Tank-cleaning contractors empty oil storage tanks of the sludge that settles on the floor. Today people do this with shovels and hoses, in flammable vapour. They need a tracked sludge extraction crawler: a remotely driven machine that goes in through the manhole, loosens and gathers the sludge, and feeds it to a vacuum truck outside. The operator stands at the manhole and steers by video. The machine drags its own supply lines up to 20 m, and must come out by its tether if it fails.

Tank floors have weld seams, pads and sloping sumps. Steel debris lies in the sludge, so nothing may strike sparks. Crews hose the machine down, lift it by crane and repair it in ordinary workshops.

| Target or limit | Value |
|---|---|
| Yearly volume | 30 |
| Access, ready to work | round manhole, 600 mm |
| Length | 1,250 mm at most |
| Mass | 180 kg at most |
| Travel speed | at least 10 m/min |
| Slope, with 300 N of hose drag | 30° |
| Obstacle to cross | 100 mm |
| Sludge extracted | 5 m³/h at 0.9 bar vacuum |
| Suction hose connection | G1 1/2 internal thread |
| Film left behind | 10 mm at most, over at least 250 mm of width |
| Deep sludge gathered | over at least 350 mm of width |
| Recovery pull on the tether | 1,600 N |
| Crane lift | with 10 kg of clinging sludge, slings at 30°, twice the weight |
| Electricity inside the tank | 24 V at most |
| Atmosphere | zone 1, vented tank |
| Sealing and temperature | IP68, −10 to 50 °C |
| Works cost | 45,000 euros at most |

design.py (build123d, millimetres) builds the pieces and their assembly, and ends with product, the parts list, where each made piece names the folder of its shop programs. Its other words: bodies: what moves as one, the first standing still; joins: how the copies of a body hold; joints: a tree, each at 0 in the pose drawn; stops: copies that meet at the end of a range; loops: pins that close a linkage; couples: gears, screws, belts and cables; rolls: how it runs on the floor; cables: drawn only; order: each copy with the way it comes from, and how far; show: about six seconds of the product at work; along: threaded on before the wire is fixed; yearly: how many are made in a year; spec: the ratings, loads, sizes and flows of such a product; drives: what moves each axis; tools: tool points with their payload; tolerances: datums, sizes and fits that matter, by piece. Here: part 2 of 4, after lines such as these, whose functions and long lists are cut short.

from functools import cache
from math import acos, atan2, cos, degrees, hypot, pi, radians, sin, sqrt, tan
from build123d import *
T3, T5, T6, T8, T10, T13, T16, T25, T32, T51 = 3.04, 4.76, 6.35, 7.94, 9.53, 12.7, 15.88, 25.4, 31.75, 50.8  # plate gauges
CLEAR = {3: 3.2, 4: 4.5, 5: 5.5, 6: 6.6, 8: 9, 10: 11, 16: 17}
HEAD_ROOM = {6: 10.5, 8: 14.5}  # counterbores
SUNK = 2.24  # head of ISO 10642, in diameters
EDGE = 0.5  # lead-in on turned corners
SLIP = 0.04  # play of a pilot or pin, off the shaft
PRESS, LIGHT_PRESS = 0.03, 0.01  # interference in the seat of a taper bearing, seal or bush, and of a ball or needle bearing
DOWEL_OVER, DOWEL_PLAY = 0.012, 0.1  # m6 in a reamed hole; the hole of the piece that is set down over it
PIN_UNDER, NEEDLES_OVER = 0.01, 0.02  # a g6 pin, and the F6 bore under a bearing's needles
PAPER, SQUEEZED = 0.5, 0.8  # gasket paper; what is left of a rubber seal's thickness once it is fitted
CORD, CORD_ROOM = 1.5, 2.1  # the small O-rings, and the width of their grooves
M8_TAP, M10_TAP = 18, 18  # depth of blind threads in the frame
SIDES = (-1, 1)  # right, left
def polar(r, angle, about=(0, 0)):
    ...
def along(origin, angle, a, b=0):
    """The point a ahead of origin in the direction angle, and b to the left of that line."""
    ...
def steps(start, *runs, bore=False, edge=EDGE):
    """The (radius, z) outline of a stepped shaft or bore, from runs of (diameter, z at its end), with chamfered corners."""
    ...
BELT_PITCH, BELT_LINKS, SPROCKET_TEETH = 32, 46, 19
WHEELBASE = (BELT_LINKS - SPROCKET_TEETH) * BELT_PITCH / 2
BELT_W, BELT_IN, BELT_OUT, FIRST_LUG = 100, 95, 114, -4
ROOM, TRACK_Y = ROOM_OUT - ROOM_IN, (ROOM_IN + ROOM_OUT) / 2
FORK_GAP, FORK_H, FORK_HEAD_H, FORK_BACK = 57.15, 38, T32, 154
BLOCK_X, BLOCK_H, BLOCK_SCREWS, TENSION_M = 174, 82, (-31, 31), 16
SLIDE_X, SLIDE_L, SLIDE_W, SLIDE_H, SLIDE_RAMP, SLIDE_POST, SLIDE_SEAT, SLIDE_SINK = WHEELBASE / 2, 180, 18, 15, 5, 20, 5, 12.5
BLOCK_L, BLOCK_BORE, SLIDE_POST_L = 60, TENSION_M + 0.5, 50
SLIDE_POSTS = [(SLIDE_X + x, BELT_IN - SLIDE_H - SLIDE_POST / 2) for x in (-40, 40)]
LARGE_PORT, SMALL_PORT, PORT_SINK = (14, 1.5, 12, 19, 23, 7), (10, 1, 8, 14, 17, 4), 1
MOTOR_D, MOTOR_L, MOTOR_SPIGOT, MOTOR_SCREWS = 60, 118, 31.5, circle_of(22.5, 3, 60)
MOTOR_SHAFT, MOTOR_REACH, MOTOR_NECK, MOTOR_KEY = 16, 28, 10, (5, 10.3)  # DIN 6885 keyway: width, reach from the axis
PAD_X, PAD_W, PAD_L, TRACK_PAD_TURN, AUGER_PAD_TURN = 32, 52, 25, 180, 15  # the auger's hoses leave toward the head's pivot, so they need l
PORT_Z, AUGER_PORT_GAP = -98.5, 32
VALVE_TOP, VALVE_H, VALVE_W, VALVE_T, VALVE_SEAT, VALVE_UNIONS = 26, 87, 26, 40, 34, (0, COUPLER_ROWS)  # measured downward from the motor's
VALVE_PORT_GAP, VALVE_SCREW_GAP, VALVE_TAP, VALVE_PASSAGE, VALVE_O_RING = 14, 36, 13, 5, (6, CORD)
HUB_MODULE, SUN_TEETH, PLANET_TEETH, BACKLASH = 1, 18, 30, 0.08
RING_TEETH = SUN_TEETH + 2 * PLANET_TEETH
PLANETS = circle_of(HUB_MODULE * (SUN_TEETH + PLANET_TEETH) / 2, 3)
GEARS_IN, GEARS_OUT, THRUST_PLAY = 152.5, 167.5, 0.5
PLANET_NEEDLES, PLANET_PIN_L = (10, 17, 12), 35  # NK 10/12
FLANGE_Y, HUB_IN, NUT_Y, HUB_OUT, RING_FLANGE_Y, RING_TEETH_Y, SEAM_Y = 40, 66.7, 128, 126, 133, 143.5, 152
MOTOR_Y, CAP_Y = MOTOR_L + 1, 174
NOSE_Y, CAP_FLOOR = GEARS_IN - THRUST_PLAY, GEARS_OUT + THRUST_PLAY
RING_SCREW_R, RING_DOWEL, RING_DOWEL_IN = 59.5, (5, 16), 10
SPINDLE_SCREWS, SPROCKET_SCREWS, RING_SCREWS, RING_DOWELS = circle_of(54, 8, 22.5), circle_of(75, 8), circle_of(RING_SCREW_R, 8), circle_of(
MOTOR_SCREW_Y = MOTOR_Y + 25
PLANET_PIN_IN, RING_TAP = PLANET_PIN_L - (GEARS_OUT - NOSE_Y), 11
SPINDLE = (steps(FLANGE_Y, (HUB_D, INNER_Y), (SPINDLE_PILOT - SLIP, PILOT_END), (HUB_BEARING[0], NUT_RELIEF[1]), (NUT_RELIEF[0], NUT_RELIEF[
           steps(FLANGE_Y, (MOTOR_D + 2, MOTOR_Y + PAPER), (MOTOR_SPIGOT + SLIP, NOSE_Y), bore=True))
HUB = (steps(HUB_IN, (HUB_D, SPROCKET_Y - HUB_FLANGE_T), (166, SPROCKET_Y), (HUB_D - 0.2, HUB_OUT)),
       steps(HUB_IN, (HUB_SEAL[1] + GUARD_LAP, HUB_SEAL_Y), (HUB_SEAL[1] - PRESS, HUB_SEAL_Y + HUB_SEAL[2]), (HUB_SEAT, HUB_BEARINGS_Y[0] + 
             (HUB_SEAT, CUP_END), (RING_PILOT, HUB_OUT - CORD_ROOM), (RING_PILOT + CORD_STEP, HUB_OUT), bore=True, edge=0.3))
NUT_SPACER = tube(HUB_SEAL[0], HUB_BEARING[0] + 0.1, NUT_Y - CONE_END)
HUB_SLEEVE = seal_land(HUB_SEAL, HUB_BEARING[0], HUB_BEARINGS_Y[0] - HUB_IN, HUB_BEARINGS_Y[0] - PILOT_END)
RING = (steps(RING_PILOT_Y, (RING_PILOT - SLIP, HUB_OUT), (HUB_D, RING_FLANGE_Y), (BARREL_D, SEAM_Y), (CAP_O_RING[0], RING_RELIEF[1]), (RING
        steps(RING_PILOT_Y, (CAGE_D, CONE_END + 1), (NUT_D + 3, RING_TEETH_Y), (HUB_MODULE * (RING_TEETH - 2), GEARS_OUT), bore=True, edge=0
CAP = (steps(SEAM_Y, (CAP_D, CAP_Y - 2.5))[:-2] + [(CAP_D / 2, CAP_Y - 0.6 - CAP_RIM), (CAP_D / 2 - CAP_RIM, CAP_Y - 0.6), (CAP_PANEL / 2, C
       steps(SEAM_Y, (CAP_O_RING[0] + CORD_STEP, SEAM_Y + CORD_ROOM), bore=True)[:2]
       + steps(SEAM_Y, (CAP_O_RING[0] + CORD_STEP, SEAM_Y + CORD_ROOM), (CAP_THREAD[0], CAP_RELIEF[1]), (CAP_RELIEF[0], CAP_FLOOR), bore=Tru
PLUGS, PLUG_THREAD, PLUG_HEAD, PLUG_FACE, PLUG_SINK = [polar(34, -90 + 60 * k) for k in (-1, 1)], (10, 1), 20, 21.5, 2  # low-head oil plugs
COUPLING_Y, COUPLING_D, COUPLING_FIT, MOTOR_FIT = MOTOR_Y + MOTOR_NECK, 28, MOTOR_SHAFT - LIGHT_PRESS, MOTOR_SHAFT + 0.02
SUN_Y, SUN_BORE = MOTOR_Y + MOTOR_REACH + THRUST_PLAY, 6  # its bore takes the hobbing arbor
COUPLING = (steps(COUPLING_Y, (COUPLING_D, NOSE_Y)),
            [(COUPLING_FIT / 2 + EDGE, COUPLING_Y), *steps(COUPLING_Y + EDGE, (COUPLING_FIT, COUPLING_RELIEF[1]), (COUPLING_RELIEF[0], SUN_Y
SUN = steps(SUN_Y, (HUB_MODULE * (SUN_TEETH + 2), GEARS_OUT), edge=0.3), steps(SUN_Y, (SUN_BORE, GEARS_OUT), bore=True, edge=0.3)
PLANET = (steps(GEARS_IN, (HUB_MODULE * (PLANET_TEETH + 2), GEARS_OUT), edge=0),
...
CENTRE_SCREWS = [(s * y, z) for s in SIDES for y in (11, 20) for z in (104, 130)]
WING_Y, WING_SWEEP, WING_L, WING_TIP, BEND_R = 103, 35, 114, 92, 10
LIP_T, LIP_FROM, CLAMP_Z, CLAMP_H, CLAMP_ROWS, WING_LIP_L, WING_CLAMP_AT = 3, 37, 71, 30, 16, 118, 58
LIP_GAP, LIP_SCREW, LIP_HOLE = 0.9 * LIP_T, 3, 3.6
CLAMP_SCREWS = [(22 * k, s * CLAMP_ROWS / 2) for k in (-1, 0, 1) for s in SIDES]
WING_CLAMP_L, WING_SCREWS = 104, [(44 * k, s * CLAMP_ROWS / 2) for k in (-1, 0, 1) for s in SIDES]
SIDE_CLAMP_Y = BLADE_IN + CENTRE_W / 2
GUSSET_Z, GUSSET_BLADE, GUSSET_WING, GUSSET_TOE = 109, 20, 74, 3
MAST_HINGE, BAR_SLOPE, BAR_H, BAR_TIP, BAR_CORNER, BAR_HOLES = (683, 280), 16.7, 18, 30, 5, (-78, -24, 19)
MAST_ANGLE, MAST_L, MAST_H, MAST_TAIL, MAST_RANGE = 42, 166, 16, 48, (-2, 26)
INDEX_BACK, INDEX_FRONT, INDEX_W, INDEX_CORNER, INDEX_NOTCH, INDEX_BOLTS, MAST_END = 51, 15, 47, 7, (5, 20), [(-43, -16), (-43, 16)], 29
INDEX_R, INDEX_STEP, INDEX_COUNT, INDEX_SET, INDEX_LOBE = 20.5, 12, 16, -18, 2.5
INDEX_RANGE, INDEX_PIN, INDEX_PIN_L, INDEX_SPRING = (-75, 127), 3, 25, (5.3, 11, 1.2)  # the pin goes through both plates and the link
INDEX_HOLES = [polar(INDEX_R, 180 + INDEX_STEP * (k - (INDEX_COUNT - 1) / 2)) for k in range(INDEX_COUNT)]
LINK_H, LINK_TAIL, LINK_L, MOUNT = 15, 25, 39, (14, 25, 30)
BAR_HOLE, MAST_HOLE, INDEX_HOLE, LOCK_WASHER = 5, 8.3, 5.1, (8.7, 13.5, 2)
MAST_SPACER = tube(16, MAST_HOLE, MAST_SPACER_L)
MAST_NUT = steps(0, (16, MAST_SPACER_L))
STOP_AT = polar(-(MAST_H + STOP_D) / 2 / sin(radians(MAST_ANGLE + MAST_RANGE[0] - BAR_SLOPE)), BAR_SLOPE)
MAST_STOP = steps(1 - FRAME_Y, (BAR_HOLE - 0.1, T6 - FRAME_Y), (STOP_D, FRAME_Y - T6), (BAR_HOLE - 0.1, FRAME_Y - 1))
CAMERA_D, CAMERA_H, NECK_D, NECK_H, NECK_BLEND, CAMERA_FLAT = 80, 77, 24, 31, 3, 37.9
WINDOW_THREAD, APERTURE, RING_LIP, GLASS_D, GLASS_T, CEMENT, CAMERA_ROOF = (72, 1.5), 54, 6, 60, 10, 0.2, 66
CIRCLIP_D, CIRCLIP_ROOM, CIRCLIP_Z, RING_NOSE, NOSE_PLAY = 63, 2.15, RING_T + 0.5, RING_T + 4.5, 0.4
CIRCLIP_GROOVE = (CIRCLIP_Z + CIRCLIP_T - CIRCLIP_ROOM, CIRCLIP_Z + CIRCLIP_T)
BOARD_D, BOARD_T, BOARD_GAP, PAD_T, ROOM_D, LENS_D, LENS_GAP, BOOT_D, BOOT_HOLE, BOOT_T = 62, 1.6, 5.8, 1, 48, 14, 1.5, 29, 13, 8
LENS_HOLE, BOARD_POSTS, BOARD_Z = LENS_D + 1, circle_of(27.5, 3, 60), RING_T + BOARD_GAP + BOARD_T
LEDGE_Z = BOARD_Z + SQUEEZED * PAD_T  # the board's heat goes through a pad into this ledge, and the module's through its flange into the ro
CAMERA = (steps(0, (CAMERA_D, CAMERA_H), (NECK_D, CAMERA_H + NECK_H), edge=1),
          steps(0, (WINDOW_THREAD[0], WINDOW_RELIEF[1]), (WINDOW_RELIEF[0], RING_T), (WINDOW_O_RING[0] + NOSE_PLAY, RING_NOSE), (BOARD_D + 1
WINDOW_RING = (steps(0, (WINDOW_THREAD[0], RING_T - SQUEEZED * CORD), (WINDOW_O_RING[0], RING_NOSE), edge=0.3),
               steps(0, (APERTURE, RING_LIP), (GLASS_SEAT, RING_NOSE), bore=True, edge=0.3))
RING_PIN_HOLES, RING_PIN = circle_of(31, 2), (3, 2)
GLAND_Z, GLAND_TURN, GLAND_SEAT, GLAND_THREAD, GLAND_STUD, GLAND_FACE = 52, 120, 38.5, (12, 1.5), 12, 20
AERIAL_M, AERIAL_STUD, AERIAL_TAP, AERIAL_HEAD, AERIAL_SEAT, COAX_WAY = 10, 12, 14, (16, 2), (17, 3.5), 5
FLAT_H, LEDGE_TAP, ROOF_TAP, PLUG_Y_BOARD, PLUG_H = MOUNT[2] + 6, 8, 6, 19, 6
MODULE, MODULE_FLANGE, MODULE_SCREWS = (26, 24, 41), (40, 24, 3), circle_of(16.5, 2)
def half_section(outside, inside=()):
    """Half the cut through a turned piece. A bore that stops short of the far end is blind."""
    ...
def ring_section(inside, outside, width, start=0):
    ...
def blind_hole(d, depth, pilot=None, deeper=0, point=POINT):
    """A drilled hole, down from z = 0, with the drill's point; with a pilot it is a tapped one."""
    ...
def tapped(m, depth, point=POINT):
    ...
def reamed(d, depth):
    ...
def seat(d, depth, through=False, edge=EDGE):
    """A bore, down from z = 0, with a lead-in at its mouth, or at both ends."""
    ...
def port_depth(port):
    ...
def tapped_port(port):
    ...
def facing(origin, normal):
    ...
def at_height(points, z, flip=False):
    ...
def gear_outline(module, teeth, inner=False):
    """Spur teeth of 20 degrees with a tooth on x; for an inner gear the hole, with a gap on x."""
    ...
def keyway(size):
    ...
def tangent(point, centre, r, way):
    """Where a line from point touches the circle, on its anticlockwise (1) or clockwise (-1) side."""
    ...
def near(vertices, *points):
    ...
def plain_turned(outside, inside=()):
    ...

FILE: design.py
@cache
def make_fork_head():
    with BuildPart() as head:
        Box(T51, FORK_HEAD_H, FORK_GAP)
        with Locations(Rot(0, 90, 0)):
            Hole(TENSION_M / 2)
    return head.part


@cache
def make_tension_block():
    with BuildPart() as block:
        Box(T25, BLOCK_H, BLOCK_L, align=(Align.CENTER, Align.CENTER, Align.MIN))
        with Locations(facing((0, 0, ROOM / 2), (1, 0, 0))):
            Hole(BLOCK_BORE / 2)
        with Locations(*at_height([(0, y) for y in BLOCK_SCREWS], 0, flip=True)):
            add(tapped(10, M10_TAP), mode=Mode.SUBTRACT)
    return block.part


@cache
def make_slide_post():
    with BuildPart() as post:
        Box(SLIDE_POST, SLIDE_POST, SLIDE_POST_L, align=(Align.CENTER, Align.CENTER, Align.MIN))
        with Locations(Rot(180, 0, 0)):
            add(tapped(8, M8_TAP), mode=Mode.SUBTRACT)
        with Locations(facing((0, 0, ROOM / 2), (0, 1, 0))):
            Hole(6 / 2)
    return post.part


@cache
def make_belt_slide():
    with BuildPart() as slide:
        Box(SLIDE_L, SLIDE_W, SLIDE_H, align=(Align.CENTER, Align.CENTER, Align.MIN))
        chamfer(slide.edges().filter_by(Axis.Y).group_by(Axis.Z)[-1], SLIDE_RAMP)
        with Locations(*[(x - SLIDE_X, 0, SLIDE_H) for x, _ in SLIDE_POSTS]):
            CounterBoreHole(CLEAR[6] / 2, SLIDE_SINK / 2, SLIDE_H - SLIDE_SEAT)
    return slide.part


# ================================================================ planetary hub
@cache
def make_spindle():
    with BuildPart() as spindle:
        revolve(half_section(*SPINDLE), Axis.Z)
        with Locations(*SPINDLE_SCREWS):
            Hole(CLEAR[10] / 2, NOSE_Y)
        with Locations(*at_height(MOTOR_SCREWS, NOSE_Y)):
            CounterBoreHole(CLEAR[6] / 2, HEAD_ROOM[6] / 2, NOSE_Y - MOTOR_SCREW_Y, NOSE_Y - MOTOR_Y)
        with Locations(*at_height(PLANETS, NOSE_Y)):
            add(reamed(PLANET_NEEDLES[0] - PRESS, PLANET_PIN_IN), mode=Mode.SUBTRACT)
    return spindle.part


@cache
def make_hub_sleeve():
    return plain_turned(*HUB_SLEEVE)


@cache
def make_drive_hub():
    with BuildPart() as hub:
        revolve(half_section(*HUB), Axis.Z)
        with Locations(*SPROCKET_SCREWS):
            Hole(8 / 2, HUB_OUT)
        with Locations(*at_height(RING_SCREWS, HUB_OUT)):
            add(tapped(5, RING_TAP), mode=Mode.SUBTRACT)
        with Locations(*at_height(RING_DOWELS, HUB_OUT)):
            add(blind_hole(RING_DOWEL[0], RING_DOWEL_IN), mode=Mode.SUBTRACT)
    return hub.part


@cache
def make_nut_spacer():
    return plain_turned(*NUT_SPACER)


@cache
def make_sprocket():
    root = BELT_IN - 0.1
    with BuildPart() as sprocket:
        with BuildSketch() as teeth:
            Circle(root)
            with PolarLocations(0, SPROCKET_TEETH):
                Polygon((root - 1, -TOOTH_FOOT / 2), (TOOTH_TIP_R, -TOOTH_TIP / 2), (TOOTH_TIP_R, TOOTH_TIP / 2), (root - 1, TOOTH_FOOT / 2), align=None)
            fillet([v for v in teeth.vertices() if hypot(v.X, v.Y) < root + 1], TOOTH_FILLET)
            fillet([v for v in teeth.vertices() if hypot(v.X, v.Y) > TOOTH_TIP_R - 1], 2)
        extrude(amount=T16)
        revolve(half_section(SPROCKET_BORE), Axis.Z, mode=Mode.SUBTRACT)
        with Locations(*SPROCKET_SCREWS):
            Hole(CLEAR[8] / 2)
    return sprocket.part


@cache
def make_ring_gear():
    with BuildPart() as ring:
        revolve(half_section(*RING), Axis.Z)
        extrude(Pos(0, 0, RING_TEETH_Y) * gear_outline(HUB_MODULE, RING_TEETH, inner=True), GEARS_OUT - RING_TEETH_Y, (0, 0, 1), mode=Mode.SUBTRACT)
        with Locations(*at_height(RING_SCREWS, RING_FLANGE_Y)):
            CounterSinkHole(CLEAR[5] / 2, SUNK * 5 / 2, RING_FLANGE_Y - HUB_OUT, 90)
        with Locations(*at_height(RING_DOWELS, RING_FLANGE_Y)):
            Hole((RING_DOWEL[0] + DOWEL_PLAY) / 2, RING_FLANGE_Y - HUB_OUT)
    return ring.part


@cache
def make_drive_cap():
    with BuildPart() as cap:
        revolve(half_section(*CAP), Axis.Z)
        with Locations(*at_height(PLUGS, CAP_Y)):
            CounterBoreHole(PLUG_THREAD[0] / 2, PLUG_FACE / 2, PLUG_SINK, CAP_Y - CAP_FLOOR)
    return cap.part


def spur_gear(blank, module, teeth, start, width, key=None):
    """A turned blank with its teeth from start over width, and a keyway."""
    first, last = blank[0][0][1], blank[0][-1][1]
    with BuildPart() as gear:
        revolve(half_section(*blank), Axis.Z)
        with BuildSketch(Plane.XY.offset(start)):
            Circle(module * (teeth + 4) / 2)
            add(gear_outline(module, teeth), mode=Mode.SUBTRACT)
        extrude(amount=width, mode=Mode.SUBTRACT)
        if key:
            extrude(Pos(0, 0, first) * keyway(key), last - first, mode=Mode.SUBTRACT)
    return gear.part


@cache
def make_sun_coupling():
    with BuildPart() as coupling:
        revolve(half_section(*COUPLING), Axis.Z)
        extrude(Pos(0, 0, COUPLING_Y) * keyway(MOTOR_KEY), SUN_Y - COUPLING_Y, mode=Mode.SUBTRACT)
        extrude(Pos(0, 0, SUN_Y) * gear_outline(HUB_MODULE, SUN_TEETH, inner=True), NOSE_Y - SUN_Y, (0, 0, 1), mode=Mode.SUBTRACT)
    return coupling.part


@cache
def make_sun_gear():
    return spur_gear(SUN, HUB_MODULE, SUN_TEETH, SUN_Y, GEARS_OUT - SUN_Y)


@cache
def make_planet_gear():
    return spur_gear(PLANET, HUB_MODULE, PLANET_TEETH, GEARS_IN, GEARS_OUT - GEARS_IN)


# ================================================================ centre frame
@cache
def make_rail():
    with BuildPart() as rail:
        with Locations((RAIL_FROM, 0, 0)):
            Box(RAIL_TO - RAIL_FROM, RAIL_W, RAIL_H, align=(Align.MIN, Align.CENTER, Align.CENTER))
        with Locations(*[(RAIL_NOSE, s * RAIL_W / 2, 0) for s in SIDES]):
            Box(RAIL_TO - RAIL_NOSE, 2 * RAIL_RELIEF, RAIL_H, align=(Align.MIN, Align.CENTER, Align.CENTER), mode=Mode.SUBTRACT)
        with Locations(*[facing((x, 0, 0), (0, 1, 0)) for x in RAIL_SCREWS]):
            Hole(CLEAR[10] / 2)
        with Locations(*[facing((x, RAIL_W / 2, 0), (0, 1, 0)) for x in RAIL_DOWELS]):
            add(seat(RAIL_DOWEL[0] + DOWEL_PLAY, RAIL_W, through=True), mode=Mode.SUBTRACT)
        with Locations(*at_height(RAIL_TAPS, RAIL_H / 2)):
            add(tapped(8, M8_TAP), mode=Mode.SUBTRACT)
        with Locations(*[(x, 0, RAIL_H / 2) for x in CROSS_X]):
            add(blind_hole(CROSS_DOWEL[0], CROSS_DOWEL[1] / 2 + 0.5), mode=Mode.SUBTRACT)
        with Locations(*[facing((RAIL_TO, 0, s * RAIL_END_GAP / 2), (1, 0, 0)) for s in SIDES]):
            add(tapped(8, M8_TAP), mode=Mode.SUBTRACT)
        with Locations((BOND_X, 0, RAIL_H / 2)):
            add(tapped(5, BOND_STUD + 1), mode=Mode.SUBTRACT)
    return rail.part


CROSS_PINS, CROSS_PIN_HOLE = [(0, s * RAIL_Y) for s in SIDES], (CROSS_DOWEL[0] + DOWEL_PLAY, CROSS_DOWEL[1] / 2 + 1)


def cross_block(height):
    with BuildPart() as block:
        Box(T51, CROSS_W, height, align=(Align.CENTER, Align.CENTER, Align.MIN))
        with Locations(*at_height(CROSS_SCREWS, height)):
            CounterBoreHole(CLEAR[8] / 2, HEAD_ROOM[8] / 2, height - CROSS_SEAT)
        with Locations(*[(0, s * LUG_SCREW_Y, height) for s in SIDES]):
            add(tapped(6, LUG_TAP), mode=Mode.SUBTRACT)
        with Locations(*at_height(CROSS_PINS, 0, flip=True)):
            add(blind_hole(*CROSS_PIN_HOLE), mode=Mode.SUBTRACT)
            add(seat(*CROSS_PIN_HOLE), mode=Mode.SUBTRACT)
    return block.part


@cache
def make_cross_member():
    with BuildPart() as member:
        add(cross_block(CROSS_H))
        with Locations(facing((0, 0, PIPE_Z - RAIL_TOP), (1, 0, 0))):
            Hole(PIPE_WAY / 2)
        Box(T51, *HOSE_WAY, align=(Align.CENTER, Align.CENTER, Align.MIN), mode=Mode.SUBTRACT)
    return member.part


@cache
def make_rear_member():
    with BuildPart() as member:
        add(cross_block(REAR_H))
        with Locations((0, 0, REAR_WEB)):
            Box(T51, HOSE_WAY[0], REAR_H, align=(Align.CENTER, Align.CENTER, Align.MIN), mode=Mode.SUBTRACT)
    return member.part


def manifold_ports(end, sink=PORT_SINK):
    """The spot faces on the front (1) or the back (-1)."""
    return [facing((MANIFOLD_ENDS[end] - end * sink, s * PORT_Y, -MANIFOLD_H / 2), (end, 0, 0)) for s in SIDES]


@cache
def make_hose_manifold():
    with BuildPart() as manifold:
        with Locations((MANIFOLD_ENDS[1], 0, 0)):
            Box(MANIFOLD_ENDS[1] - MANIFOLD_ENDS[-1], MANIFOLD_W, MANIFOLD_H, align=(Align.MAX, Align.CENTER, Align.MAX))
        with Locations(*manifold_ports(-1, 0), *manifold_ports(1, 0)):
            CounterBoreHole(LARGE_PORT[0] / 2, LARGE_PORT[4] / 2, PORT_SINK, PORT_SINK + port_depth(LARGE_PORT))
            add(tapped_port(LARGE_PORT), mode=Mode.SUBTRACT)
        with Locations(*manifold_ports(1)):
            Hole(MANIFOLD_PASSAGE / 2)
        with Locations(*MANIFOLD_SCREWS):
            add(tapped(6, MANIFOLD_TAP), mode=Mode.SUBTRACT)
    return manifold.part


# ================================================================ suction line
def sawn_tube(d, wall, length, first=0, last=0):
    """A tube along z from 0; a mitre moves its cut by its tangent times x."""
    with BuildPart() as piece:
        with BuildSketch(Plane.XY.offset(-d)):
            Circle(d / 2)
            Circle(d / 2 - wall, mode=Mode.SUBTRACT)
        extrude(amount=length + 2 * d)
        split(bisect_by=Plane((0, 0, 0), z_dir=(-tan(radians(first)), 0, 1)), keep=Keep.TOP)
        split(bisect_by=Plane((0, 0, length), z_dir=(-tan(radians(last)), 0, 1)), keep=Keep.BOTTOM)
    return piece.part


# Sawn tubes: outside, wall, length on the axis, first and last mitre. Own x points up, or forward on the duct.
MAIN_PIPE = (PIPE_D, PIPE_WALL, PIPE_TO - PIPE_FROM, RISE / 2, FALL / 2)
RISER = (PIPE_D, PIPE_WALL, RISER_L, 0, -RISE / 2)
PIPE_STUB = (PIPE_D, PIPE_WALL, JOINT_AT - GASKET_GAP / 2 - SET_BACK, -FALL / 2, 0)  # a mitre for the knee: no tube bends so tightly
DUCT_FROM = JOINT_AT + GASKET_GAP / 2 + SET_BACK
DUCT = (PIPE_D, PIPE_WALL, DUCT_TO - DUCT_FROM, 0, 0)
NOZZLE = (NOZZLE_D, NOZZLE_WALL, NOZZLE_TO - NOZZLE_FROM, 0, NOZZLE_MITRE)
JET = (JET_D, JET_WALL, JET_L, JET_ANGLE - JET_AT, 0)


@cache
def make_main_pipe():
    return sawn_tube(*MAIN_PIPE)


@cache
def make_riser():
    return sawn_tube(*RISER)


@cache
def make_pipe_stub():
    return sawn_tube(*PIPE_STUB)


@cache
def make_intake_duct():
    return sawn_tube(*DUCT)


@cache
def make_nozzle_spigot():
    return plain_turned(*SPIGOT)


@cache
def make_intake_nozzle():
    return sawn_tube(*NOZZLE)


@cache
def make_hose_socket():
    return plain_turned(*HOSE_SOCKET)


@cache
def make_pipe_flange():
    with BuildPart() as flange:
        revolve(half_section(*PIPE_FLANGE), Axis.Z)
        with Locations(*FLANGE_BOLTS):
            Hole(CLEAR[8] / 2)
    return flange.part


@cache
def make_flange_gasket():
    with BuildPart() as gasket:
        with BuildSketch():
            Circle(FLANGE_D / 2 - 1)
            Circle(PIPE_R, mode=Mode.SUBTRACT)
            with Locations(*FLANGE_BOLTS):
                Circle(CLEAR[8] / 2, mode=Mode.SUBTRACT)
        extrude(amount=GASKET_T)
    return gasket.part


@cache
def make_rear_saddle():
    height = OUTLET_Z - REAR_DECK_Z - T6
    with BuildPart() as saddle:
        with BuildSketch() as face:
            Rectangle(SADDLE_W, height, align=(Align.CENTER, Align.MIN))
            fillet(face.vertices().group_by(Axis.Y)[-1], SADDLE_CORNER)
            with Locations((0, height)):
                Circle(PIPE_R + 0.15, mode=Mode.SUBTRACT)
        extrude(amount=T10)
        with Locations(SOCKET_AT):
            Hole(SOCKET_M[0] / 2)
        with Locations(STUD_AT):
            Hole(6 / 2)
    return saddle.part


DECK_SCREWS = [(MANIFOLD_X - CROSS_X[0] + x, y) for x, y in MANIFOLD_SCREWS]


@cache
def make_saddle_foot():
    with BuildPart() as foot:
        with BuildSketch() as plan:
            Rectangle(T51, CROSS_W)
            Rectangle(CROSS_X[0] - DECK_BACK, DECK_W, align=(Align.MAX, Align.CENTER))
            fillet(plan.vertices(), 4)
            with Locations(*[(0, s * LUG_SCREW_Y) for s in SIDES]):
                Circle(CLEAR[6] / 2, mode=Mode.SUBTRACT)
        extrude(amount=T6)
        with Locations(*at_height(DECK_SCREWS, T6)):
            CounterSinkHole(CLEAR[6] / 2, SUNK * 6 / 2, T6, 90)
    return foot.part


@cache
def make_tether_lug():
    with BuildPart() as lug:
        with BuildSketch() as face:
            Rectangle(*TETHER_LUG, align=(Align.MAX, Align.MIN))
            fillet(near(face.vertices(), (-TETHER_LUG[0], TETHER_LUG[1])), TETHER_EYE[1])
            with Locations(TETHER_EYE):
                Circle(TETHER_EYE_D / 2, mode=Mode.SUBTRACT)
        extrude(amount=T8)
    return lug.part


@cache
def make_pipe_lug():
    with BuildPart() as lug:
        with BuildSketch() as plan:
            with Locations((-PIPE_LUG_EYE, PIPE_LUG_IN - LUG_SCREW_Y)):
                Rectangle(PIPE_LUG_L, FRAME_Y - PIPE_LUG_IN, align=Align.MIN)
            fillet(plan.vertices().group_by(Axis.Y)[-1], 2)
            Circle(CLEAR[6] / 2, mode=Mode.SUBTRACT)
        extrude(amount=T6)
    return lug.part


@cache
def make_strap_tab():
    height = TAB_TOP - TAB_FOOT
    with BuildPart() as tab:
        with BuildSketch() as face:
            Rectangle(TAB_W, height, align=(Align.CENTER, Align.MIN))
            fillet(face.vertices().group_by(Axis.Y)[-1], TAB_CORNER)
            with Locations(*[(0, height - down) for down in TAB_SLOTS]):
                SlotOverall(*TAB_SLOT, mode=Mode.SUBTRACT)
        extrude(amount=T5)
    return tab.part


@cache
def make_duct_saddle():
    with BuildPart() as saddle:
        with BuildSketch():
            with Locations((DUCT_SADDLE_IN, 0)):
                Rectangle(BASE_OUT - DUCT_SADDLE_IN, DUCT_SADDLE_W, align=(Align.MIN, Align.CENTER))
            Circle(PIPE_R + 0.15, mode=Mode.SUBTRACT)
        extrude(amount=T6)
    return saddle.part


@cache
def make_lug_base():
    with BuildPart() as base:
        with BuildSketch():
            RectangleRounded(BASE_TO - BASE_FROM, BASE_W, 1)
        extrude(amount=T6)
    return base.part


def from_pivot(point):
    return (point[0] - PIVOT[0], point[1] - PIVOT[1])

@cache
def make_head_lug():
    top, heel, waist = from_pivot(ANCHOR), from_pivot(LUG_HEEL), from_pivot(LUG_WAIST)
    upper, lower = (from_pivot(along(KNEE, -FALL, s, BASE_OUT + T6)) for s in (BASE_FROM - 12, BASE_TO))
    neck, brow, chin, foot = tangent(heel, top, LUG_TOP_R, -1), polar(LUG_TOP_R, 5, top), polar(LUG_PIVOT_R, 55), tangent(lower, (0, 0), LUG_PIVOT_R, 1)
    with BuildPart() as lug:
        with BuildSketch():
            with BuildLine():
                Polyline(foot, lower, upper, heel, neck)
                ThreePointArc(neck, polar(LUG_TOP_R, 90, top), brow)
                ThreePointArc(brow, waist, chin)
                ThreePointArc(chin, polar(LUG_PIVOT_R, 0), foot)
            make_face()
        extrude(amount=T8, dir=(0, 0, 1))
        for d, point in ((BUSH_D, (0, 0)), (PIN_D, top)):
            with Locations((*point, T8)):
                add(seat(d, T8, through=True), mode=Mode.SUBTRACT)
    return lug.part


# ================================================================ head
def capped_pin(outline):
    with BuildPart() as pin:
        revolve(half_section(outline), Axis.Z)
        with Locations(Pos(0, 0, outline[-1][1]), Location((0, 0, outline[0][1]), (180, 0, 0))):
            add(tapped(6, PIN_TAP), mode=Mode.SUBTRACT)
    return pin.part


@cache
def make_pivot_pin():
    return capped_pin(PIVOT_PIN)


@cache
def make_crank_pin():
    return capped_pin(CRANK_PIN)


@cache
def make_anchor_pin():
    return capped_pin(ANCHOR_PIN)


@cache
def make_pin_cap():
    with BuildPart() as cap:
        revolve(half_section(PIN_CAP), Axis.Z)
        with Locations((0, 0, PIN_CAP_T)):
            CounterSinkHole(CLEAR[6] / 2, SUNK * 6 / 2, PIN_CAP_T, 90)
    return cap.part


@cache
def make_crank_spacer():
    return plain_turned(*CRANK_SPACER)


@cache
def make_anchor_spacer():
    return plain_turned(*ANCHOR_SPACER)


@cache
def make_cheek_spacer():
    return plain_turned(*CHEEK_SPACER)


def case_outline():
    top = [(CASE_TOP, s * CASE_TOP_W / 2) for s in SIDES]
    low = [tangent(p, (0, 0), CASE_R, s) for p, s in zip(top, SIDES)]
    on_flank = lambda a, k: (a, low[k][1] + (top[k][1] - low[k][1]) * (a - low[k][0]) / (CASE_TOP - low[k][0]))
    roots = [CASE_THROAT, on_flank(146, 0), on_flank(132, 1), on_flank(104, 1)]
    chin = tangent(CASE_NOSE, (0, 0), CASE_R, -1)
    (a0, b0), (a1, b1) = CASE_EARS
    out = degrees(atan2(b1 - b0, a1 - a0)) - 90
    front = [tangent(roots[0], CASE_EARS[0], EAR_R, 1), *[polar(EAR_R, out, p) for p in CASE_EARS], tangent(roots[1], CASE_EARS[1], EAR_R, -1)]
    rear = [tangent(roots[2], CASE_PIVOT, PIVOT_EAR_R, 1), tangent(roots[3], CASE_PIVOT, PIVOT_EAR_R, -1)]
    with BuildSketch() as outline:
        with BuildLine():
            Polyline(chin, CASE_NOSE, roots[0], front[0])
            RadiusArc(front[0], front[1], -EAR_R)
            Line(front[1], front[2])
            RadiusArc(front[2], front[3], -EAR_R)
            Polyline(front[3], roots[1], *top, roots[2], rear[0])
            ThreePointArc(rear[0], polar(PIVOT_EAR_R, 90, CASE_PIVOT), rear[1])
            Polyline(rear[1], roots[3], low[1])
            ThreePointArc(low[1], (-CASE_R, 0), chin)
        make_face()
        fillet(near(outline.vertices(), *top), CASE_CORNER)
        fillet(near(outline.vertices(), *roots[1:]), CASE_FILLET)
        fillet(near(outline.vertices(), CASE_NOSE, CASE_THROAT), 6)
    return outline.sketch


def gear_room():
    with BuildSketch() as room:
        for a, teeth in ((0, WHEEL_TEETH), (MIDDLE_AT, MIDDLE_TEETH), (MOTOR_AT, PINION_TEETH)):
            with Locations((a, 0)):
                Circle(AUGER_MODULE * (teeth + 2) / 2 + 1)
        with Locations(*CASE_MOTOR_SCREWS):
            Circle(6.5)
    return room.sketch


# Own z of the case and its cover points to the right, from the centre plane.
@cache
def make_gear_case():
    with BuildPart() as case:
        extrude(Pos(0, 0, -CASE_Y) * case_outline(), CASE_Y + CASE_FACE, (0, 0, 1))
        extrude(Pos(0, 0, -FLOOR_Y) * gear_room(), T32, (0, 0, 1), mode=Mode.SUBTRACT)
        for d, point, edge in ((HOUSING_SPIGOT, (0, 0), SEAL_LEAD), (MOTOR_SPIGOT + SLIP, (MOTOR_AT, 0), EDGE)):
            with Locations(*at_height([point], -CASE_Y, flip=True)):
                add(seat(d, CASE_Y, edge=edge), mode=Mode.SUBTRACT)
        with Locations(*at_height(HOUSING_SCREWS, -CASE_Y, flip=True)):
            add(tapped(5, HOUSING_TAP, point=0), mode=Mode.SUBTRACT)
        with Locations((MIDDLE_AT, 0, -FLOOR_Y)):
            add(seat(MIDDLE_NEEDLES[0] - PRESS, MIDDLE_PIN_Y - FLOOR_Y), mode=Mode.SUBTRACT)
        with Locations(*at_height(CASE_MOTOR_SCREWS, -FLOOR_Y)):
            CounterBoreHole(CLEAR[6] / 2, HEAD_ROOM[6] / 2, MOTOR_SINK)
        with Locations((*CASE_PIVOT, CASE_FACE)):
            add(seat(PIVOT_D, CASE_Y + CASE_FACE, through=True), mode=Mode.SUBTRACT)
        with Locations(*CASE_EARS):
            Hole(CLEAR[8] / 2)
        with Locations(*at_height(COVER_SCREWS, CASE_FACE)):
            add(tapped(4, COVER_TAP), mode=Mode.SUBTRACT)
        with Locations((*CASE_DOWEL[0], CASE_FACE)):
            add(reamed(CASE_DOWEL[1], CASE_DOWEL[2] - DOWEL_OUT), mode=Mode.SUBTRACT)
        with Locations(*[facing((CASE_TOP, b, -PLUG_Y), (1, 0, 0)) for b in CASE_PLUGS]):
            Hole(5 / 2, 12)
    return case.part


@cache
def make_case_cover():
    with BuildPart() as cover:
        extrude(Pos(0, 0, COVER_IN) * case_outline(), T10, (0, 0, 1))
        with Locations((0, 0, CASE_Y)):
            add(seat(HOUSING_SPIGOT, T10, edge=SEAL_LEAD), mode=Mode.SUBTRACT)
        with Locations(*at_height(HOUSING_SCREWS, CASE_Y)):
            add(tapped(5, HOUSING_TAP, point=0), mode=Mode.SUBTRACT)
        for size, a in ((COVER_PIN_HOLE, MIDDLE_AT), (PINION_SEAT, MOTOR_AT), (PINION_RELIEF, MOTOR_AT)):
            with Locations(*at_height([(a, 0)], COVER_IN, flip=True)):
                add(seat(*size), mode=Mode.SUBTRACT)
        with Locations((*CASE_DOWEL[0], COVER_IN)):
            Hole(COVER_DOWEL_HOLE[0] / 2, COVER_DOWEL_HOLE[1])
        with Locations(CASE_PIVOT):
            Hole(PIVOT_D / 2 + 0.25)
        with Locations(*CASE_EARS):
            Hole(CLEAR[8] / 2)
        with Locations(*at_height(COVER_SCREWS, CASE_Y)):
            CounterSinkHole(CLEAR[4] / 2, SUNK * 4 / 2, T10, 90)
    return cover.part


@cache
def make_case_gasket():
    with BuildPart() as gasket:
        with BuildSketch():
            add(case_outline())
            add(gear_room(), mode=Mode.SUBTRACT)
            for d, points in ((CLEAR[4], [*COVER_SCREWS, CASE_DOWEL[0]]), (CLEAR[8], CASE_EARS), (PIVOT_D + 1, [CASE_PIVOT])):
                with Locations(*points):
                    Circle(d / 2, mode=Mode.SUBTRACT)
        extrude(amount=PAPER)
    return gasket.part


@cache
def make_motor_gasket():
    with BuildPart() as gasket:
        with BuildSketch():
            Circle(MOTOR_D / 2 - EDGE)
            Circle(MOTOR_SPIGOT / 2 + 0.25, mode=Mode.SUBTRACT)
            with Locations(*MOTOR_SCREWS):
                Circle(CLEAR[6] / 2, mode=Mode.SUBTRACT)
        extrude(amount=PAPER)
    return gasket.part


@cache
def make_bearing_housing():
    with BuildPart() as housing:
        revolve(half_section(*HOUSING), Axis.Z)
        with Locations(*HOUSING_SCREWS):
            Hole(CLEAR[5] / 2, HOUSING_TO)
    return housing.part


@cache
def make_auger_wheel():
    return spur_gear(AUGER_WHEEL, AUGER_MODULE, WHEEL_TEETH, -FACE_W / 2, FACE_W, SHAFT_KEY)


@cache
def make_middle_gear():
    return spur_gear(MIDDLE_GEAR, AUGER_MODULE, MIDDLE_TEETH, -FACE_W / 2, FACE_W)


@cache
def make_auger_pinion():
    return spur_gear(PINION, AUGER_MODULE, PINION_TEETH, -FACE_W / 2, FACE_W, MOTOR_KEY)


SHAFT_KEYS = [(-HUB_KEY_Y, HUB_KEY_L), (0, WHEEL_KEY_L), (HUB_KEY_Y, HUB_KEY_L)]


@cache
def make_auger_shaft():
    with BuildPart() as shaft:
        revolve(half_section(AUGER_SHAFT), Axis.Z)
        with BuildSketch(Plane.YZ.offset(KEY_FLOOR)):
            for z, length in SHAFT_KEYS:
                with Locations((0, z)):
                    SlotOverall(length, SHAFT_KEY[0], rotation=90)
        extrude(amount=KEY_H, mode=Mode.SUBTRACT)
        with Locations(*at_height(CAP_SCREWS, SHAFT_END), *at_height(CAP_SCREWS, -SHAFT_END, flip=True)):
            add(tapped(6, SHAFT_TAP), mode=Mode.SUBTRACT)
    return shaft.part


@cache
def make_auger_sleeve():
    return plain_turned(*AUGER_SLEEVE)


@cache
def make_auger_hub():
    with BuildPart() as hub:
        revolve(half_section(*AUGER_HUB), Axis.Z)
        extrude(keyway(SHAFT_KEY), HUB_END, mode=Mode.SUBTRACT)
        with Locations(*DISC_BOLTS):
            Hole(8 / 2, HUB_END)
    return hub.part


@cache
def make_shaft_cap():
    with BuildPart() as cap:
        revolve(half_section(SHAFT_CAP), Axis.Z)
        with Locations(*at_height(CAP_SCREWS, SHAFT_CAP_T)):
            CounterSinkHole(CLEAR[6] / 2, SUNK * 6 / 2, SHAFT_CAP_T, 90)
    return cap.part


@cache
def make_drum():
    return plain_turned(*DRUM)


def bolted_disc(d, hole, thickness):
    with BuildPart() as disc:
        with BuildSketch():
            Circle(d / 2)
            Circle(hole / 2, mode=Mode.SUBTRACT)
            with Locations(*DISC_BOLTS):
                Circle(CLEAR[8] / 2, mode=Mode.SUBTRACT)
        extrude(amount=thickness)
    return disc.part


@cache
def make_drum_web():
    return bolted_disc(WEB_D - 0.3, HUB_PILOT, T10)


@cache
def make_end_disc():
    return bolted_disc(WEB_D - 1, DISC_HOLE, T6)


def flight_turn(inside, outside, depth, sweep_angle, left):
    """A helical band that rises along z from the x axis."""
    with BuildPart() as band:
        with BuildLine() as helix:
            Helix(FLIGHT_PITCH, FLIGHT_PITCH * sweep_angle / 360, inside, lefthand=left)
        with BuildSketch(Plane.XZ):
            with Locations((inside, 0)):
                Rectangle(outside - inside, depth, align=Align.MIN)
        sweep(path=helix.line, is_frenet=True)
    return band.part


@cache
def make_right_flight():
    return flight_turn(FLIGHT_IN, FLIGHT_R, T3, 360 - FLIGHT_GAP, left=True)


@cache
def make_left_flight():
    with BuildPart() as flight:
        mirror(make_right_flight(), Plane.XZ)
    return flight.part


def from_auger(point):
    return (point[0] - AUGER[0], point[1] - AUGER[1])


CHEEK_SCREWS = [along((0, 0), CASE_ANGLE, *p) for p in CASE_EARS]


@cache
def make_right_cheek():
    top, (front, rear) = from_auger(CRANK), (polar(HOOD_R + T3, a) for a in CHEEK_FOOT)
    toe, knee = (front[0] + 5, front[1] + 8), polar(EAR_R + 1, 205, CHEEK_SCREWS[1])
    brow, nape = tangent(toe, top, CHEEK_TOP_R, 1), tangent(knee, top, CHEEK_TOP_R, -1)
    with BuildPart() as cheek:
        with BuildSketch():
            with BuildLine():
                Polyline(front, toe, brow)
                ThreePointArc(brow, polar(CHEEK_TOP_R, 110, top), nape)
                Polyline(nape, knee, rear)
                RadiusArc(rear, front, HOOD_R + T3)
            make_face()
        extrude(amount=T8, dir=(0, 0, 1))
        with Locations((*top, T8)):
            add(seat(PIN_D, T8, through=True), mode=Mode.SUBTRACT)
    return cheek.part


@cache
def make_left_cheek():
    with BuildPart() as cheek:
        mirror(make_right_cheek(), Plane.XY)
        with Locations(*at_height(CHEEK_SCREWS, -T8, flip=True)):
            CounterSinkHole(CLEAR[8] / 2, SUNK * 8 / 2, T8, 90)
    return cheek.part


@cache
def make_cheek_boss():
    with BuildPart() as boss:
        revolve(half_section(CHEEK_BOSS), Axis.Z)
        Hole(8 / 2)
    return boss.part


@cache
def make_pivot_arm():
    eye, dip, (front, rear) = from_auger(PIVOT), from_auger(ARM_DIP), (polar(HOOD_R + T3, a) for a in ARM_FOOT)
    toe, crown, heel = polar(HOOD_R + T3 + 4, ARM_FOOT[0]), polar(ARM_R, 80, eye), tangent(rear, eye, ARM_R, -1)
    with BuildPart() as arm:
        with BuildSketch():
            with BuildLine():
                Line(front, toe)
                ThreePointArc(toe, dip, crown)
                ThreePointArc(crown, polar(ARM_R, 160, eye), heel)
                Line(heel, rear)
                RadiusArc(rear, front, HOOD_R + T3)
            make_face()
        extrude(amount=T8, dir=(0, 0, 1))
        with Locations((*eye, T8)):
            add(seat(PIVOT_D, T8, through=True), mode=Mode.SUBTRACT)
    return arm.part


def hood_arc(start, end):
    with BuildSketch() as band:
        with BuildLine():
            CenterArc((0, 0), HOOD_R, start, end - start)
            CenterArc((0, 0), HOOD_R + T3, start, end - start)
            for angle in (start, end):
                Line(polar(HOOD_R, angle), polar(HOOD_R + T3, angle))
        make_face()
    return band.sketch


@cache
def make_right_hood():
    with BuildPart() as hood:
        extrude(Pos(0, 0, HOOD_IN) * hood_arc(HOOD_FROM, HOOD_TO), HOOD_OUT - HOOD_IN, (0, 0, 1))
        fillet(hood.edges().filter_by(GeomType.LINE).group_by(Axis.Z)[-1], HOOD_CORNER)
        with BuildSketch():
            Polygon((0, 0), *[polar(2 * HOOD_R, a) for a in HOOD_NOTCH], align=None)
        extrude(amount=HOOD_NOTCH_Y, dir=(0, 0, 1), mode=Mode.SUBTRACT)
        with Locations(*[facing((*polar(HOOD_R, JET_AT), y), (*polar(1, JET_AT), 0)) for y in JET_Y]):
            Hole(JET_HOLE / 2, 2 * T3)
    return hood.part


@cache
def make_left_hood():
    with BuildPart() as hood:
        mirror(make_right_hood(), Plane.XY)
        with Locations(facing((*polar(HOOD_R, VENT_AT), -VENT_Y), (*polar(1, VENT_AT), 0))):
            Hole(VENT_D / 2, 2 * T3)
    return hood.part


@cache
def make_flush_jet():
    return sawn_tube(*JET)


# ================================================================ scraper; own x is y, own y is z, own z points forward
BEAM_SCREWS = [(s * RAIL_Y, RAIL_Z + t * RAIL_END_GAP / 2) for s in SIDES for t in SIDES]
BLADE_SCREWS = [(s * y, z) for s in SIDES for y, z in SIDE_SCREWS] + CENTRE_SCREWS


@cache
def make_scraper_beam():
    with BuildPart() as beam:
        with BuildSketch():
            with Locations((0, (BEAM_FROM + BEAM_TO) / 2)):
                RectangleRounded(BEAM_W, BEAM_TO - BEAM_FROM, 3)
            with Locations((0, BEAM_DIP)):
                RectangleRounded(BEAM_DIP_W, BEAM_TO, 3, align=(Align.CENTER, Align.MIN), mode=Mode.SUBTRACT)
        extrude(amount=BEAM_T)
        with Locations(*at_height(BEAM_SCREWS, BEAM_T)):
            CounterSinkHole(CLEAR[8] / 2, SUNK * 8 / 2, BEAM_T, 90)
        with Locations(*BLADE_SCREWS):
            Hole(4 / 2, BEAM_T)
        with Locations(facing((CLIP_Y, BEAM_TO, BEAM_T / 2), (0, 1, 0))):
            add(tapped(5, CLIP_TAP), mode=Mode.SUBTRACT)
    return beam.part


@cache
def make_centre_blade():
    with BuildPart() as blade:
        with BuildSketch():
            with Locations((0, BLADE_FROM)):
                RectangleRounded(CENTRE_W, BEAM_DIP - BLADE_FROM, 2, align=(Align.CENTER, Align.MIN))
        extrude(amount=BLADE_T)
        with Locations(*CENTRE_SCREWS):
            Hole(CLEAR[4] / 2, BLADE_T)
        with Locations(*[(y, CLAMP_Z + z) for y, z in CLAMP_SCREWS]):
            Hole(LIP_SCREW / 2, BLADE_T)
    return blade.part


def wing(side):
    """The wing's back face, from the end of the bend, in the blade's coordinates; own x runs toward +y."""
    r = BEND_R + BLADE_T
    root = (side * (WING_Y + r * sin(radians(WING_SWEEP))), 0, r * (1 - cos(radians(WING_SWEEP))))
    return Location(root, (0, -side * WING_SWEEP, 0))


def blade_face():
    with BuildSketch() as face:
        with Locations((BLADE_IN, BLADE_FROM)):
            Rectangle(WING_Y - BLADE_IN, BLADE_TO - BLADE_FROM, align=Align.MIN)
    return face.sketch


def wing_face():
    with BuildSketch() as face:
        Polygon((0, BLADE_FROM), (WING_L, BLADE_FROM), (WING_L, WING_TIP), (14, BLADE_TO), (0, BLADE_TO), align=None)
        fillet(face.vertices().group_by(Axis.X)[-1], 4)
    return face.sketch


SIDE_CLAMP_SCREWS = [(SIDE_CLAMP_Y + y, CLAMP_Z + z) for y, z in CLAMP_SCREWS]
WING_CLAMP_SCREWS = [(WING_CLAMP_AT + y, CLAMP_Z + z) for y, z in WING_SCREWS]


@cache
def make_left_blade():
    with BuildPart() as blade:
        extrude(blade_face(), BLADE_T)
        revolve(blade.faces().sort_by(Axis.X)[-1], Axis((WING_Y, 0, BEND_R + BLADE_T), (0, -1, 0)), WING_SWEEP)
        extrude(wing(1) * wing_face(), BLADE_T)
        with Locations(*SIDE_SCREWS):
            Hole(CLEAR[4] / 2, BLADE_T)
        with Locations(*SIDE_CLAMP_SCREWS, *[wing(1) * Pos(p) for p in WING_CLAMP_SCREWS]):
            Hole(LIP_SCREW / 2, BLADE_T + 0.1)
    return blade.part


@cache
def make_right_blade():
    with BuildPart() as blade:
        mirror(make_left_blade(), Plane.YZ)
    return blade.part


def strip(length, low, high, thickness, screws, shift=0):
    with BuildPart() as piece:
        with BuildSketch():
            with Locations((shift, (low + high) / 2)):
                RectangleRounded(length, high - low, 2)
            with Locations(*screws):
                Circle(LIP_HOLE / 2, mode=Mode.SUBTRACT)
        extrude(amount=thickness)
    return piece.part


@cache
def make_blade_clamp():
    return strip(CENTRE_W, -CLAMP_H / 2, CLAMP_H / 2, T3, CLAMP_SCREWS)


@cache
def make_wing_clamp():
    return strip(WING_CLAMP_L, -CLAMP_H / 2, CLAMP_H / 2, T3, WING_SCREWS)


@cache
def make_blade_lip():
    return strip(CENTRE_W + 2, LIP_FROM - CLAMP_Z, CLAMP_H / 2, LIP_T, CLAMP_SCREWS)


@cache
def make_wing_lip():
    return strip(WING_LIP_L, LIP_FROM - CLAMP_Z, CLAMP_H / 2, LIP_T, WING_SCREWS, (WING_LIP_L - WING_CLAMP_L) / 2)


GUSSET_CORNER = WING_Y + BEND_R * tan(radians(WING_SWEEP / 2))


@cache
def make_wing_gusset():
    tip = polar(GUSSET_WING, WING_SWEEP)
    with BuildPart() as gusset:
        with BuildSketch() as plan:
            Polygon((-GUSSET_BLADE, 0), (0, 0), tip, polar(GUSSET_TOE, WING_SWEEP + 90, tip), (-GUSSET_BLADE, GUSSET_TOE), align=None)
            fillet(near(plan.vertices(), (0, 0)), BEND_R + 2)
        extrude(amount=BLADE_T)
    return gusset.part


# ================================================================ camera arm
@cache
def make_camera_bar():
    foot = DECK_Z + T6 - MAST_HINGE[1]
    with BuildPart() as bar:
        with BuildSketch():
            RectangleRounded(2 * BAR_TIP, BAR_H, BAR_CORNER, rotation=BAR_SLOPE)
            Rectangle(MAST_HINGE[0] - CROSS_X[1] - 7, BAR_H, rotation=BAR_SLOPE, align=(Align.MAX, Align.CENTER))
            with Locations((0, foot)):
                Rectangle(2 * WHEELBASE, 2 * BAR_H, align=(Align.CENTER, Align.MAX), mode=Mode.SUBTRACT)
            Circle(MAST_HOLE / 2, mode=Mode.SUBTRACT)
            with Locations(STOP_AT, *[polar(a, BAR_SLOPE) for a in BAR_HOLES]):
                Circle(BAR_HOLE / 2, mode=Mode.SUBTRACT)
        extrude(amount=T6)
    return bar.part


@cache
def make_mast_stop():
    return plain_turned(MAST_STOP)


@cache
def make_mast_spacer():
    return plain_turned(*MAST_SPACER)


@cache
def make_mast_nut():
    with BuildPart() as nut:
        revolve(half_section(MAST_NUT), Axis.Z)
        Hole(8 / 2)
    return nut.part


@cache
def make_mast():
    with BuildPart() as mast:
        with BuildSketch():
            with Locations((-MAST_TAIL, 0)):
                RectangleRounded(MAST_TAIL + MAST_L - MAST_END - 5, MAST_H, 4, align=(Align.MIN, Align.CENTER))
            with Locations((MAST_L - MAST_END, 0)):
                RectangleRounded(INDEX_BACK - MAST_END - 1, INDEX_W - 1, INDEX_CORNER - 1, align=(Align.MAX, Align.CENTER))
        extrude(amount=T13)
        Hole(MAST_HOLE / 2)
        with Locations(*[(MAST_L + a, b) for a, b in INDEX_BOLTS]):
            Hole(CLEAR[5] / 2)
    return mast.part


@cache
def make_index_plate():
    with BuildPart() as plate:
        with BuildSketch() as face:
            with Locations((INDEX_FRONT, 0)):
                RectangleRounded(INDEX_FRONT + INDEX_BACK, INDEX_W, INDEX_CORNER, align=(Align.MAX, Align.CENTER))
            with Locations((-INDEX_BACK, 0)):
                RectangleRounded(2 * INDEX_NOTCH[0], INDEX_NOTCH[1], 2, mode=Mode.SUBTRACT)
            fillet(near(face.vertices(), *[(-INDEX_BACK, s * INDEX_NOTCH[1] / 2) for s in SIDES]), INDEX_LOBE)
        extrude(amount=T5)
        Hole(INDEX_HOLE / 2)
        with Locations(*INDEX_BOLTS):
            Hole(CLEAR[5] / 2)
        with Locations(*INDEX_HOLES):
            Hole((INDEX_PIN + DOWEL_PLAY) / 2)
    return plate.part


@cache
def make_camera_link():
    with BuildPart() as link:
        with BuildSketch() as outline:
            with Locations((-LINK_TAIL, 0)):
                Rectangle(LINK_TAIL + LINK_L, LINK_H, align=(Align.MIN, Align.CENTER))
            fillet(outline.vertices().group_by(Axis.X)[0], 6)
        extrude(amount=T13)
        Hole(INDEX_HOLE / 2)
        with Locations((-INDEX_R, 0)):
            Hole((INDEX_PIN + DOWEL_PLAY) / 2)
    return link.part


@cache
def make_camera_mount():
    with BuildPart() as mount:
        Box(*MOUNT, align=(Align.MIN, Align.CENTER, Align.CENTER))
    return mount.part


GLAND_PLACE = facing((*polar(GLAND_SEAT, GLAND_TURN), GLAND_Z), (*polar(1, GLAND_TURN), 0))


@cache
def make_camera_housing():
    with BuildPart() as housing:
        revolve(half_section(*CAMERA), Axis.Z)
        fillet(housing.edges().filter_by_position(Axis.Z, CAMERA_H, CAMERA_H).sort_by(SortBy.LENGTH)[0], NECK_BLEND)
        with Locations((-CAMERA_FLAT, 0, CAMERA_H / 2)):
            Box(CAMERA_D, CAMERA_D, FLAT_H, align=(Align.MAX, Align.CENTER, Align.CENTER), mode=Mode.SUBTRACT)
        with Locations(GLAND_PLACE):
            Hole(GLAND_THREAD[0] / 2, GLAND_SEAT - ROOM_D / 2 + 2)
            Cylinder(GLAND_FACE / 2, 5, align=(Align.CENTER, Align.CENTER, Align.MIN), mode=Mode.SUBTRACT)
        with Locations((0, 0, CAMERA_H + NECK_H)):
            CounterBoreHole(COAX_WAY / 2, AERIAL_SEAT[0] / 2, AERIAL_SEAT[1], NECK_H + CAMERA_H - CAMERA_ROOF)
            add(tapped(AERIAL_M, AERIAL_SEAT[1] + AERIAL_TAP), mode=Mode.SUBTRACT)
        for points, z, depth in ((BOARD_POSTS, LEDGE_Z, LEDGE_TAP), (MODULE_SCREWS, CAMERA_ROOF, ROOF_TAP)):
            with Locations(*at_height(points, z, flip=True)):
                add(tapped(3, depth), mode=Mode.SUBTRACT)
    return housing.part


@cache
def make_window_ring():
    with BuildPart() as ring:
        revolve(half_section(*WINDOW_RING), Axis.Z)
        revolve(ring_section(GLASS_D, CIRCLIP_D, CIRCLIP_ROOM, CIRCLIP_GROOVE[0]), Axis.Z, mode=Mode.SUBTRACT)
        with Locations(*at_height(RING_PIN_HOLES, 0, flip=True)):
            add(blind_hole(*RING_PIN), mode=Mode.SUBTRACT)
    return ring.part


def camera_disc(outside, inside, thickness, screws=()):
    with BuildPart() as disc:
        with BuildSketch():
            Circle(outside / 2)
            Circle(inside / 2, mode=Mode.SUBTRACT)
            for point in screws:
                with Locations(point):
                    Circle(CLEAR[3] / 2, mode=Mode.SUBTRACT)
        extrude(amount=thickness)
    return disc.part


@cache
def make_lens_boot():
    return camera_disc(BOOT_D, BOOT_HOLE, BOOT_T)


@cache
def make_board_pad():
    return camera_disc(BOARD_D, ROOM_D, PAD_T, BOARD_POSTS)


@cache
def make_lamp_board():
    return camera_disc(BOARD_D, LENS_HOLE, BOARD_T, BOARD_POSTS)


# ================================================================ bought parts
LOW, HIGH = (Align.CENTER, Align.CENTER, Align.MIN), (Align.CENTER, Align.CENTER, Align.MAX)
FLATS = {5: (8, 3.5, 4.7), 6: (10, 4, 5.2), 8: (13, 5.3, 6.8), 16: (24, 10, 14.8)}  # across flats, bolt head, nut
CAP_HEAD = {3: (5.5, 2.5), 5: (8.5, 4), 6: (10, 5), 8: (13, 6), 10: (16, 8)}  # head, key
SMALL_KEY = {3: 2, 4: 2.5, 5: 3, 6: 4, 8: 5, 10: 6}


def hexagon(flats, z=0):
    with BuildSketch(Plane.XY.offset(z)) as face:
        RegularPolygon(flats / 2, 6, major_radius=False)
    return face.sketch


@cache
def cap_screw(m, length):
    with BuildPart() as screw:
        revolve(half_section([(m / 2 - 0.4, -length), (m / 2, 0.4 - length), (m / 2, 0), (CAP_HEAD[m][0] / 2, 0), (CAP_HEAD[m][0] / 2, 0.9 * m), (CAP_HEAD[m][0] / 2 - 0.1 * m, m)]), Axis.Z)
        extrude(hexagon(CAP_HEAD[m][1], m), -0.55 * m, mode=Mode.SUBTRACT)
    return screw.part


@cache
def sunk_screw(m, length):
    with BuildPart() as screw:
        revolve(half_section([(m / 2 - 0.4, -length), (m / 2, 0.4 - length), (m / 2, -(SUNK - 1) * m / 2), (SUNK * m / 2, 0)]), Axis.Z)
        extrude(hexagon(SMALL_KEY[m]), -0.44 * m, mode=Mode.SUBTRACT)
    return screw.part


@cache
def button_screw(m, length):
    r = (0.875 if m >= 8 else 0.95) * m
    with BuildPart() as screw:
        revolve(half_section([(m / 2 - 0.4, -length), (m / 2, 0.4 - length), (m / 2, 0), (r, 0), (r, 0.08 * m), (0.88 * r, 0.25 * m), (0.44 * r, 0.55 * m)]), Axis.Z)
        extrude(hexagon(SMALL_KEY[m], 0.55 * m), -0.33 * m, mode=Mode.SUBTRACT)
    return screw.part

@cache
def hex_bolt(m, length):
    with BuildPart() as bolt:
        Cylinder(m / 2, length, align=HIGH)
        extrude(hexagon(FLATS[m][0]), FLATS[m][1])
    return bolt.part


@cache
def hex_nut(m, nylon=False):
    with BuildPart() as nut:
        extrude(hexagon(FLATS[m][0]), FLATS[m][2])
        if nylon:
            with Locations((0, 0, FLATS[m][2])):
                Cone(0.47 * FLATS[m][0], 0.4 * FLATS[m][0], 0.3 * m, align=LOW)
        Hole(m / 2)
    return nut.part


@cache
def ring(inside, outside, width):
    """A washer, a bush, a spring pin as it sits in its hole, or a needle bearing with its needles."""
    with BuildPart() as piece:
        revolve(ring_section(inside, outside, width), Axis.Z)
    return piece.part


@cache
def dowel(d, length):
    return plain_turned(steps(0, (d + DOWEL_OVER, length), edge=0.1 * d))


@cache
def needle_pin(d, length):
    return plain_turned(steps(0, (d - PIN_UNDER, length)))


def needle_bearing(size):
    return ring(size[0] + NEEDLES_OVER, *size[1:])


@cache
def o_ring(bore, cord):
    with BuildPart() as seal:
        Torus((bore + cord) / 2, cord / 2)
    return seal.part


def ball_rings(bearing):
    """The inner ring, and the outer ring with the balls."""
    d, outside, width = bearing
    race = d + 0.32 * (outside - d)
    return ring(d, race, width), ring(race + 0.1, outside, width)


def taper_rings(bearing):
    """The cone with its rollers, large end at the top, and the cup."""
    d, outside, width, cup = bearing
    small, large = d / 2 + 0.29 * (outside - d), d / 2 + 0.43 * (outside - d)
    return (plain_turned([(small - 0.05, 0), (large - 0.05, width)], [(d / 2, 0), (d / 2, width)]),
            plain_turned([(outside / 2, 0), (outside / 2, cup)], [(small, 0), (small + (large - small) * cup / width, cup)]))


@cache
def lip_seal(land, outside, width):
    r, lip = land / 2, land / 2 - 0.2
    return plain_turned([(outside / 2, 0), (outside / 2, width)], [(r + 1.5, 0), (lip, 0.3 * width), (r + 1, 0.55 * width), (lip, 0.8 * width), (r + 1, width)])


@cache
def parallel_key(length):
    with BuildPart() as key:
        with BuildSketch(Plane.YZ.offset(KEY_FLOOR)):
            SlotOverall(length, SHAFT_KEY[0], rotation=90)
        extrude(amount=KEY_H)
    return key.part


def on_pad(gap, turn):
    """Two places, that far apart, on a motor's port face."""
    return [Rot(0, 0, turn) * facing((PAD_X, s * gap / 2, PORT_Z), (1, 0, 0)) for s in SIDES]


def motor_body(turn):
    with BuildPart() as body:
        revolve(half_section(steps(-MOTOR_L, (MOTOR_D, -64), (MOTOR_D - 2, -62), (MOTOR_D, -52), (MOTOR_D - 2, -50), (MOTOR_D, 0), (MOTOR_SPIGOT, 4))), Axis.Z)
        with Locations(Location((0, 0, PORT_Z), (0, 0, turn))):
            Box(PAD_X, PAD_W, PAD_L, align=(Align.MIN, Align.CENTER, Align.CENTER))
        with Locations((0, 0, 4)):
            Hole(20.1 / 2, 34)
        with Locations(*MOTOR_SCREWS):
            Hole(6 / 2, 14)
    return body.part


@cache
def make_motor_case():
    with BuildPart() as case:
        add(motor_body(TRACK_PAD_TURN))
        with Locations(*on_pad(VALVE_PORT_GAP, TRACK_PAD_TURN)):
            Hole(VALVE_PASSAGE / 2, VALVE_TAP)
        with Locations(*on_pad(VALVE_SCREW_GAP, TRACK_PAD_TURN)):
            Hole(6 / 2, VALVE_TAP)
    return case.part


@cache
def make_auger_motor_case():
    with BuildPart() as case:
        add(motor_body(AUGER_PAD_TURN))
        with Locations(*on_pad(AUGER_PORT_GAP, AUGER_PAD_TURN)):
            Hole(LARGE_PORT[0] / 2, port_depth(LARGE_PORT))
    return case.part


@cache
def make_motor_shaft():
    with BuildPart() as shaft:
        revolve(half_section(steps(-29.9, (20, MOTOR_NECK), (MOTOR_SHAFT, MOTOR_REACH))), Axis.Z)
        with BuildSketch(Plane.YZ):
            with Locations((0, (MOTOR_NECK + MOTOR_REACH) / 2)):
                SlotOverall(16, MOTOR_KEY[0], rotation=90)
        extrude(amount=MOTOR_KEY[1] - 0.3)
    return shaft.part


VALVE_PORTS, VALVE_SCREWS = ([(s * gap / 2, 0) for s in SIDES] for gap in (VALVE_PORT_GAP, VALVE_SCREW_GAP))


@cache
def make_brake_valve():
    """Its z = 0 lies on the motor and its x points down, to the heads of its two cartridges."""
    with BuildPart() as valve:
        with Locations((-VALVE_TOP, 0, 0)):
            Box(VALVE_H, VALVE_W, VALVE_T, align=(Align.MIN, Align.CENTER, Align.MIN))
        for z in (VALVE_T / 4, 3 * VALVE_T / 4):
            extrude(facing((VALVE_H - VALVE_TOP, 0, z), (1, 0, 0)) * hexagon(17), 8)
        with Locations(*at_height(VALVE_PORTS, 0, flip=True)):
            CounterBoreHole(VALVE_PASSAGE / 2, VALVE_O_RING[0] / 2 + CORD, SQUEEZED * CORD, VALVE_TAP)
        with Locations(*[(x, 0, VALVE_T) for x in VALVE_UNIONS]):
            Hole(LARGE_PORT[0] / 2, port_depth(LARGE_PORT))
        with Locations(*at_height(VALVE_SCREWS, VALVE_T)):
            CounterBoreHole(CLEAR[6] / 2, HEAD_ROOM[6] / 2, VALVE_T - VALVE_SEAT, VALVE_T)
    return valve.part
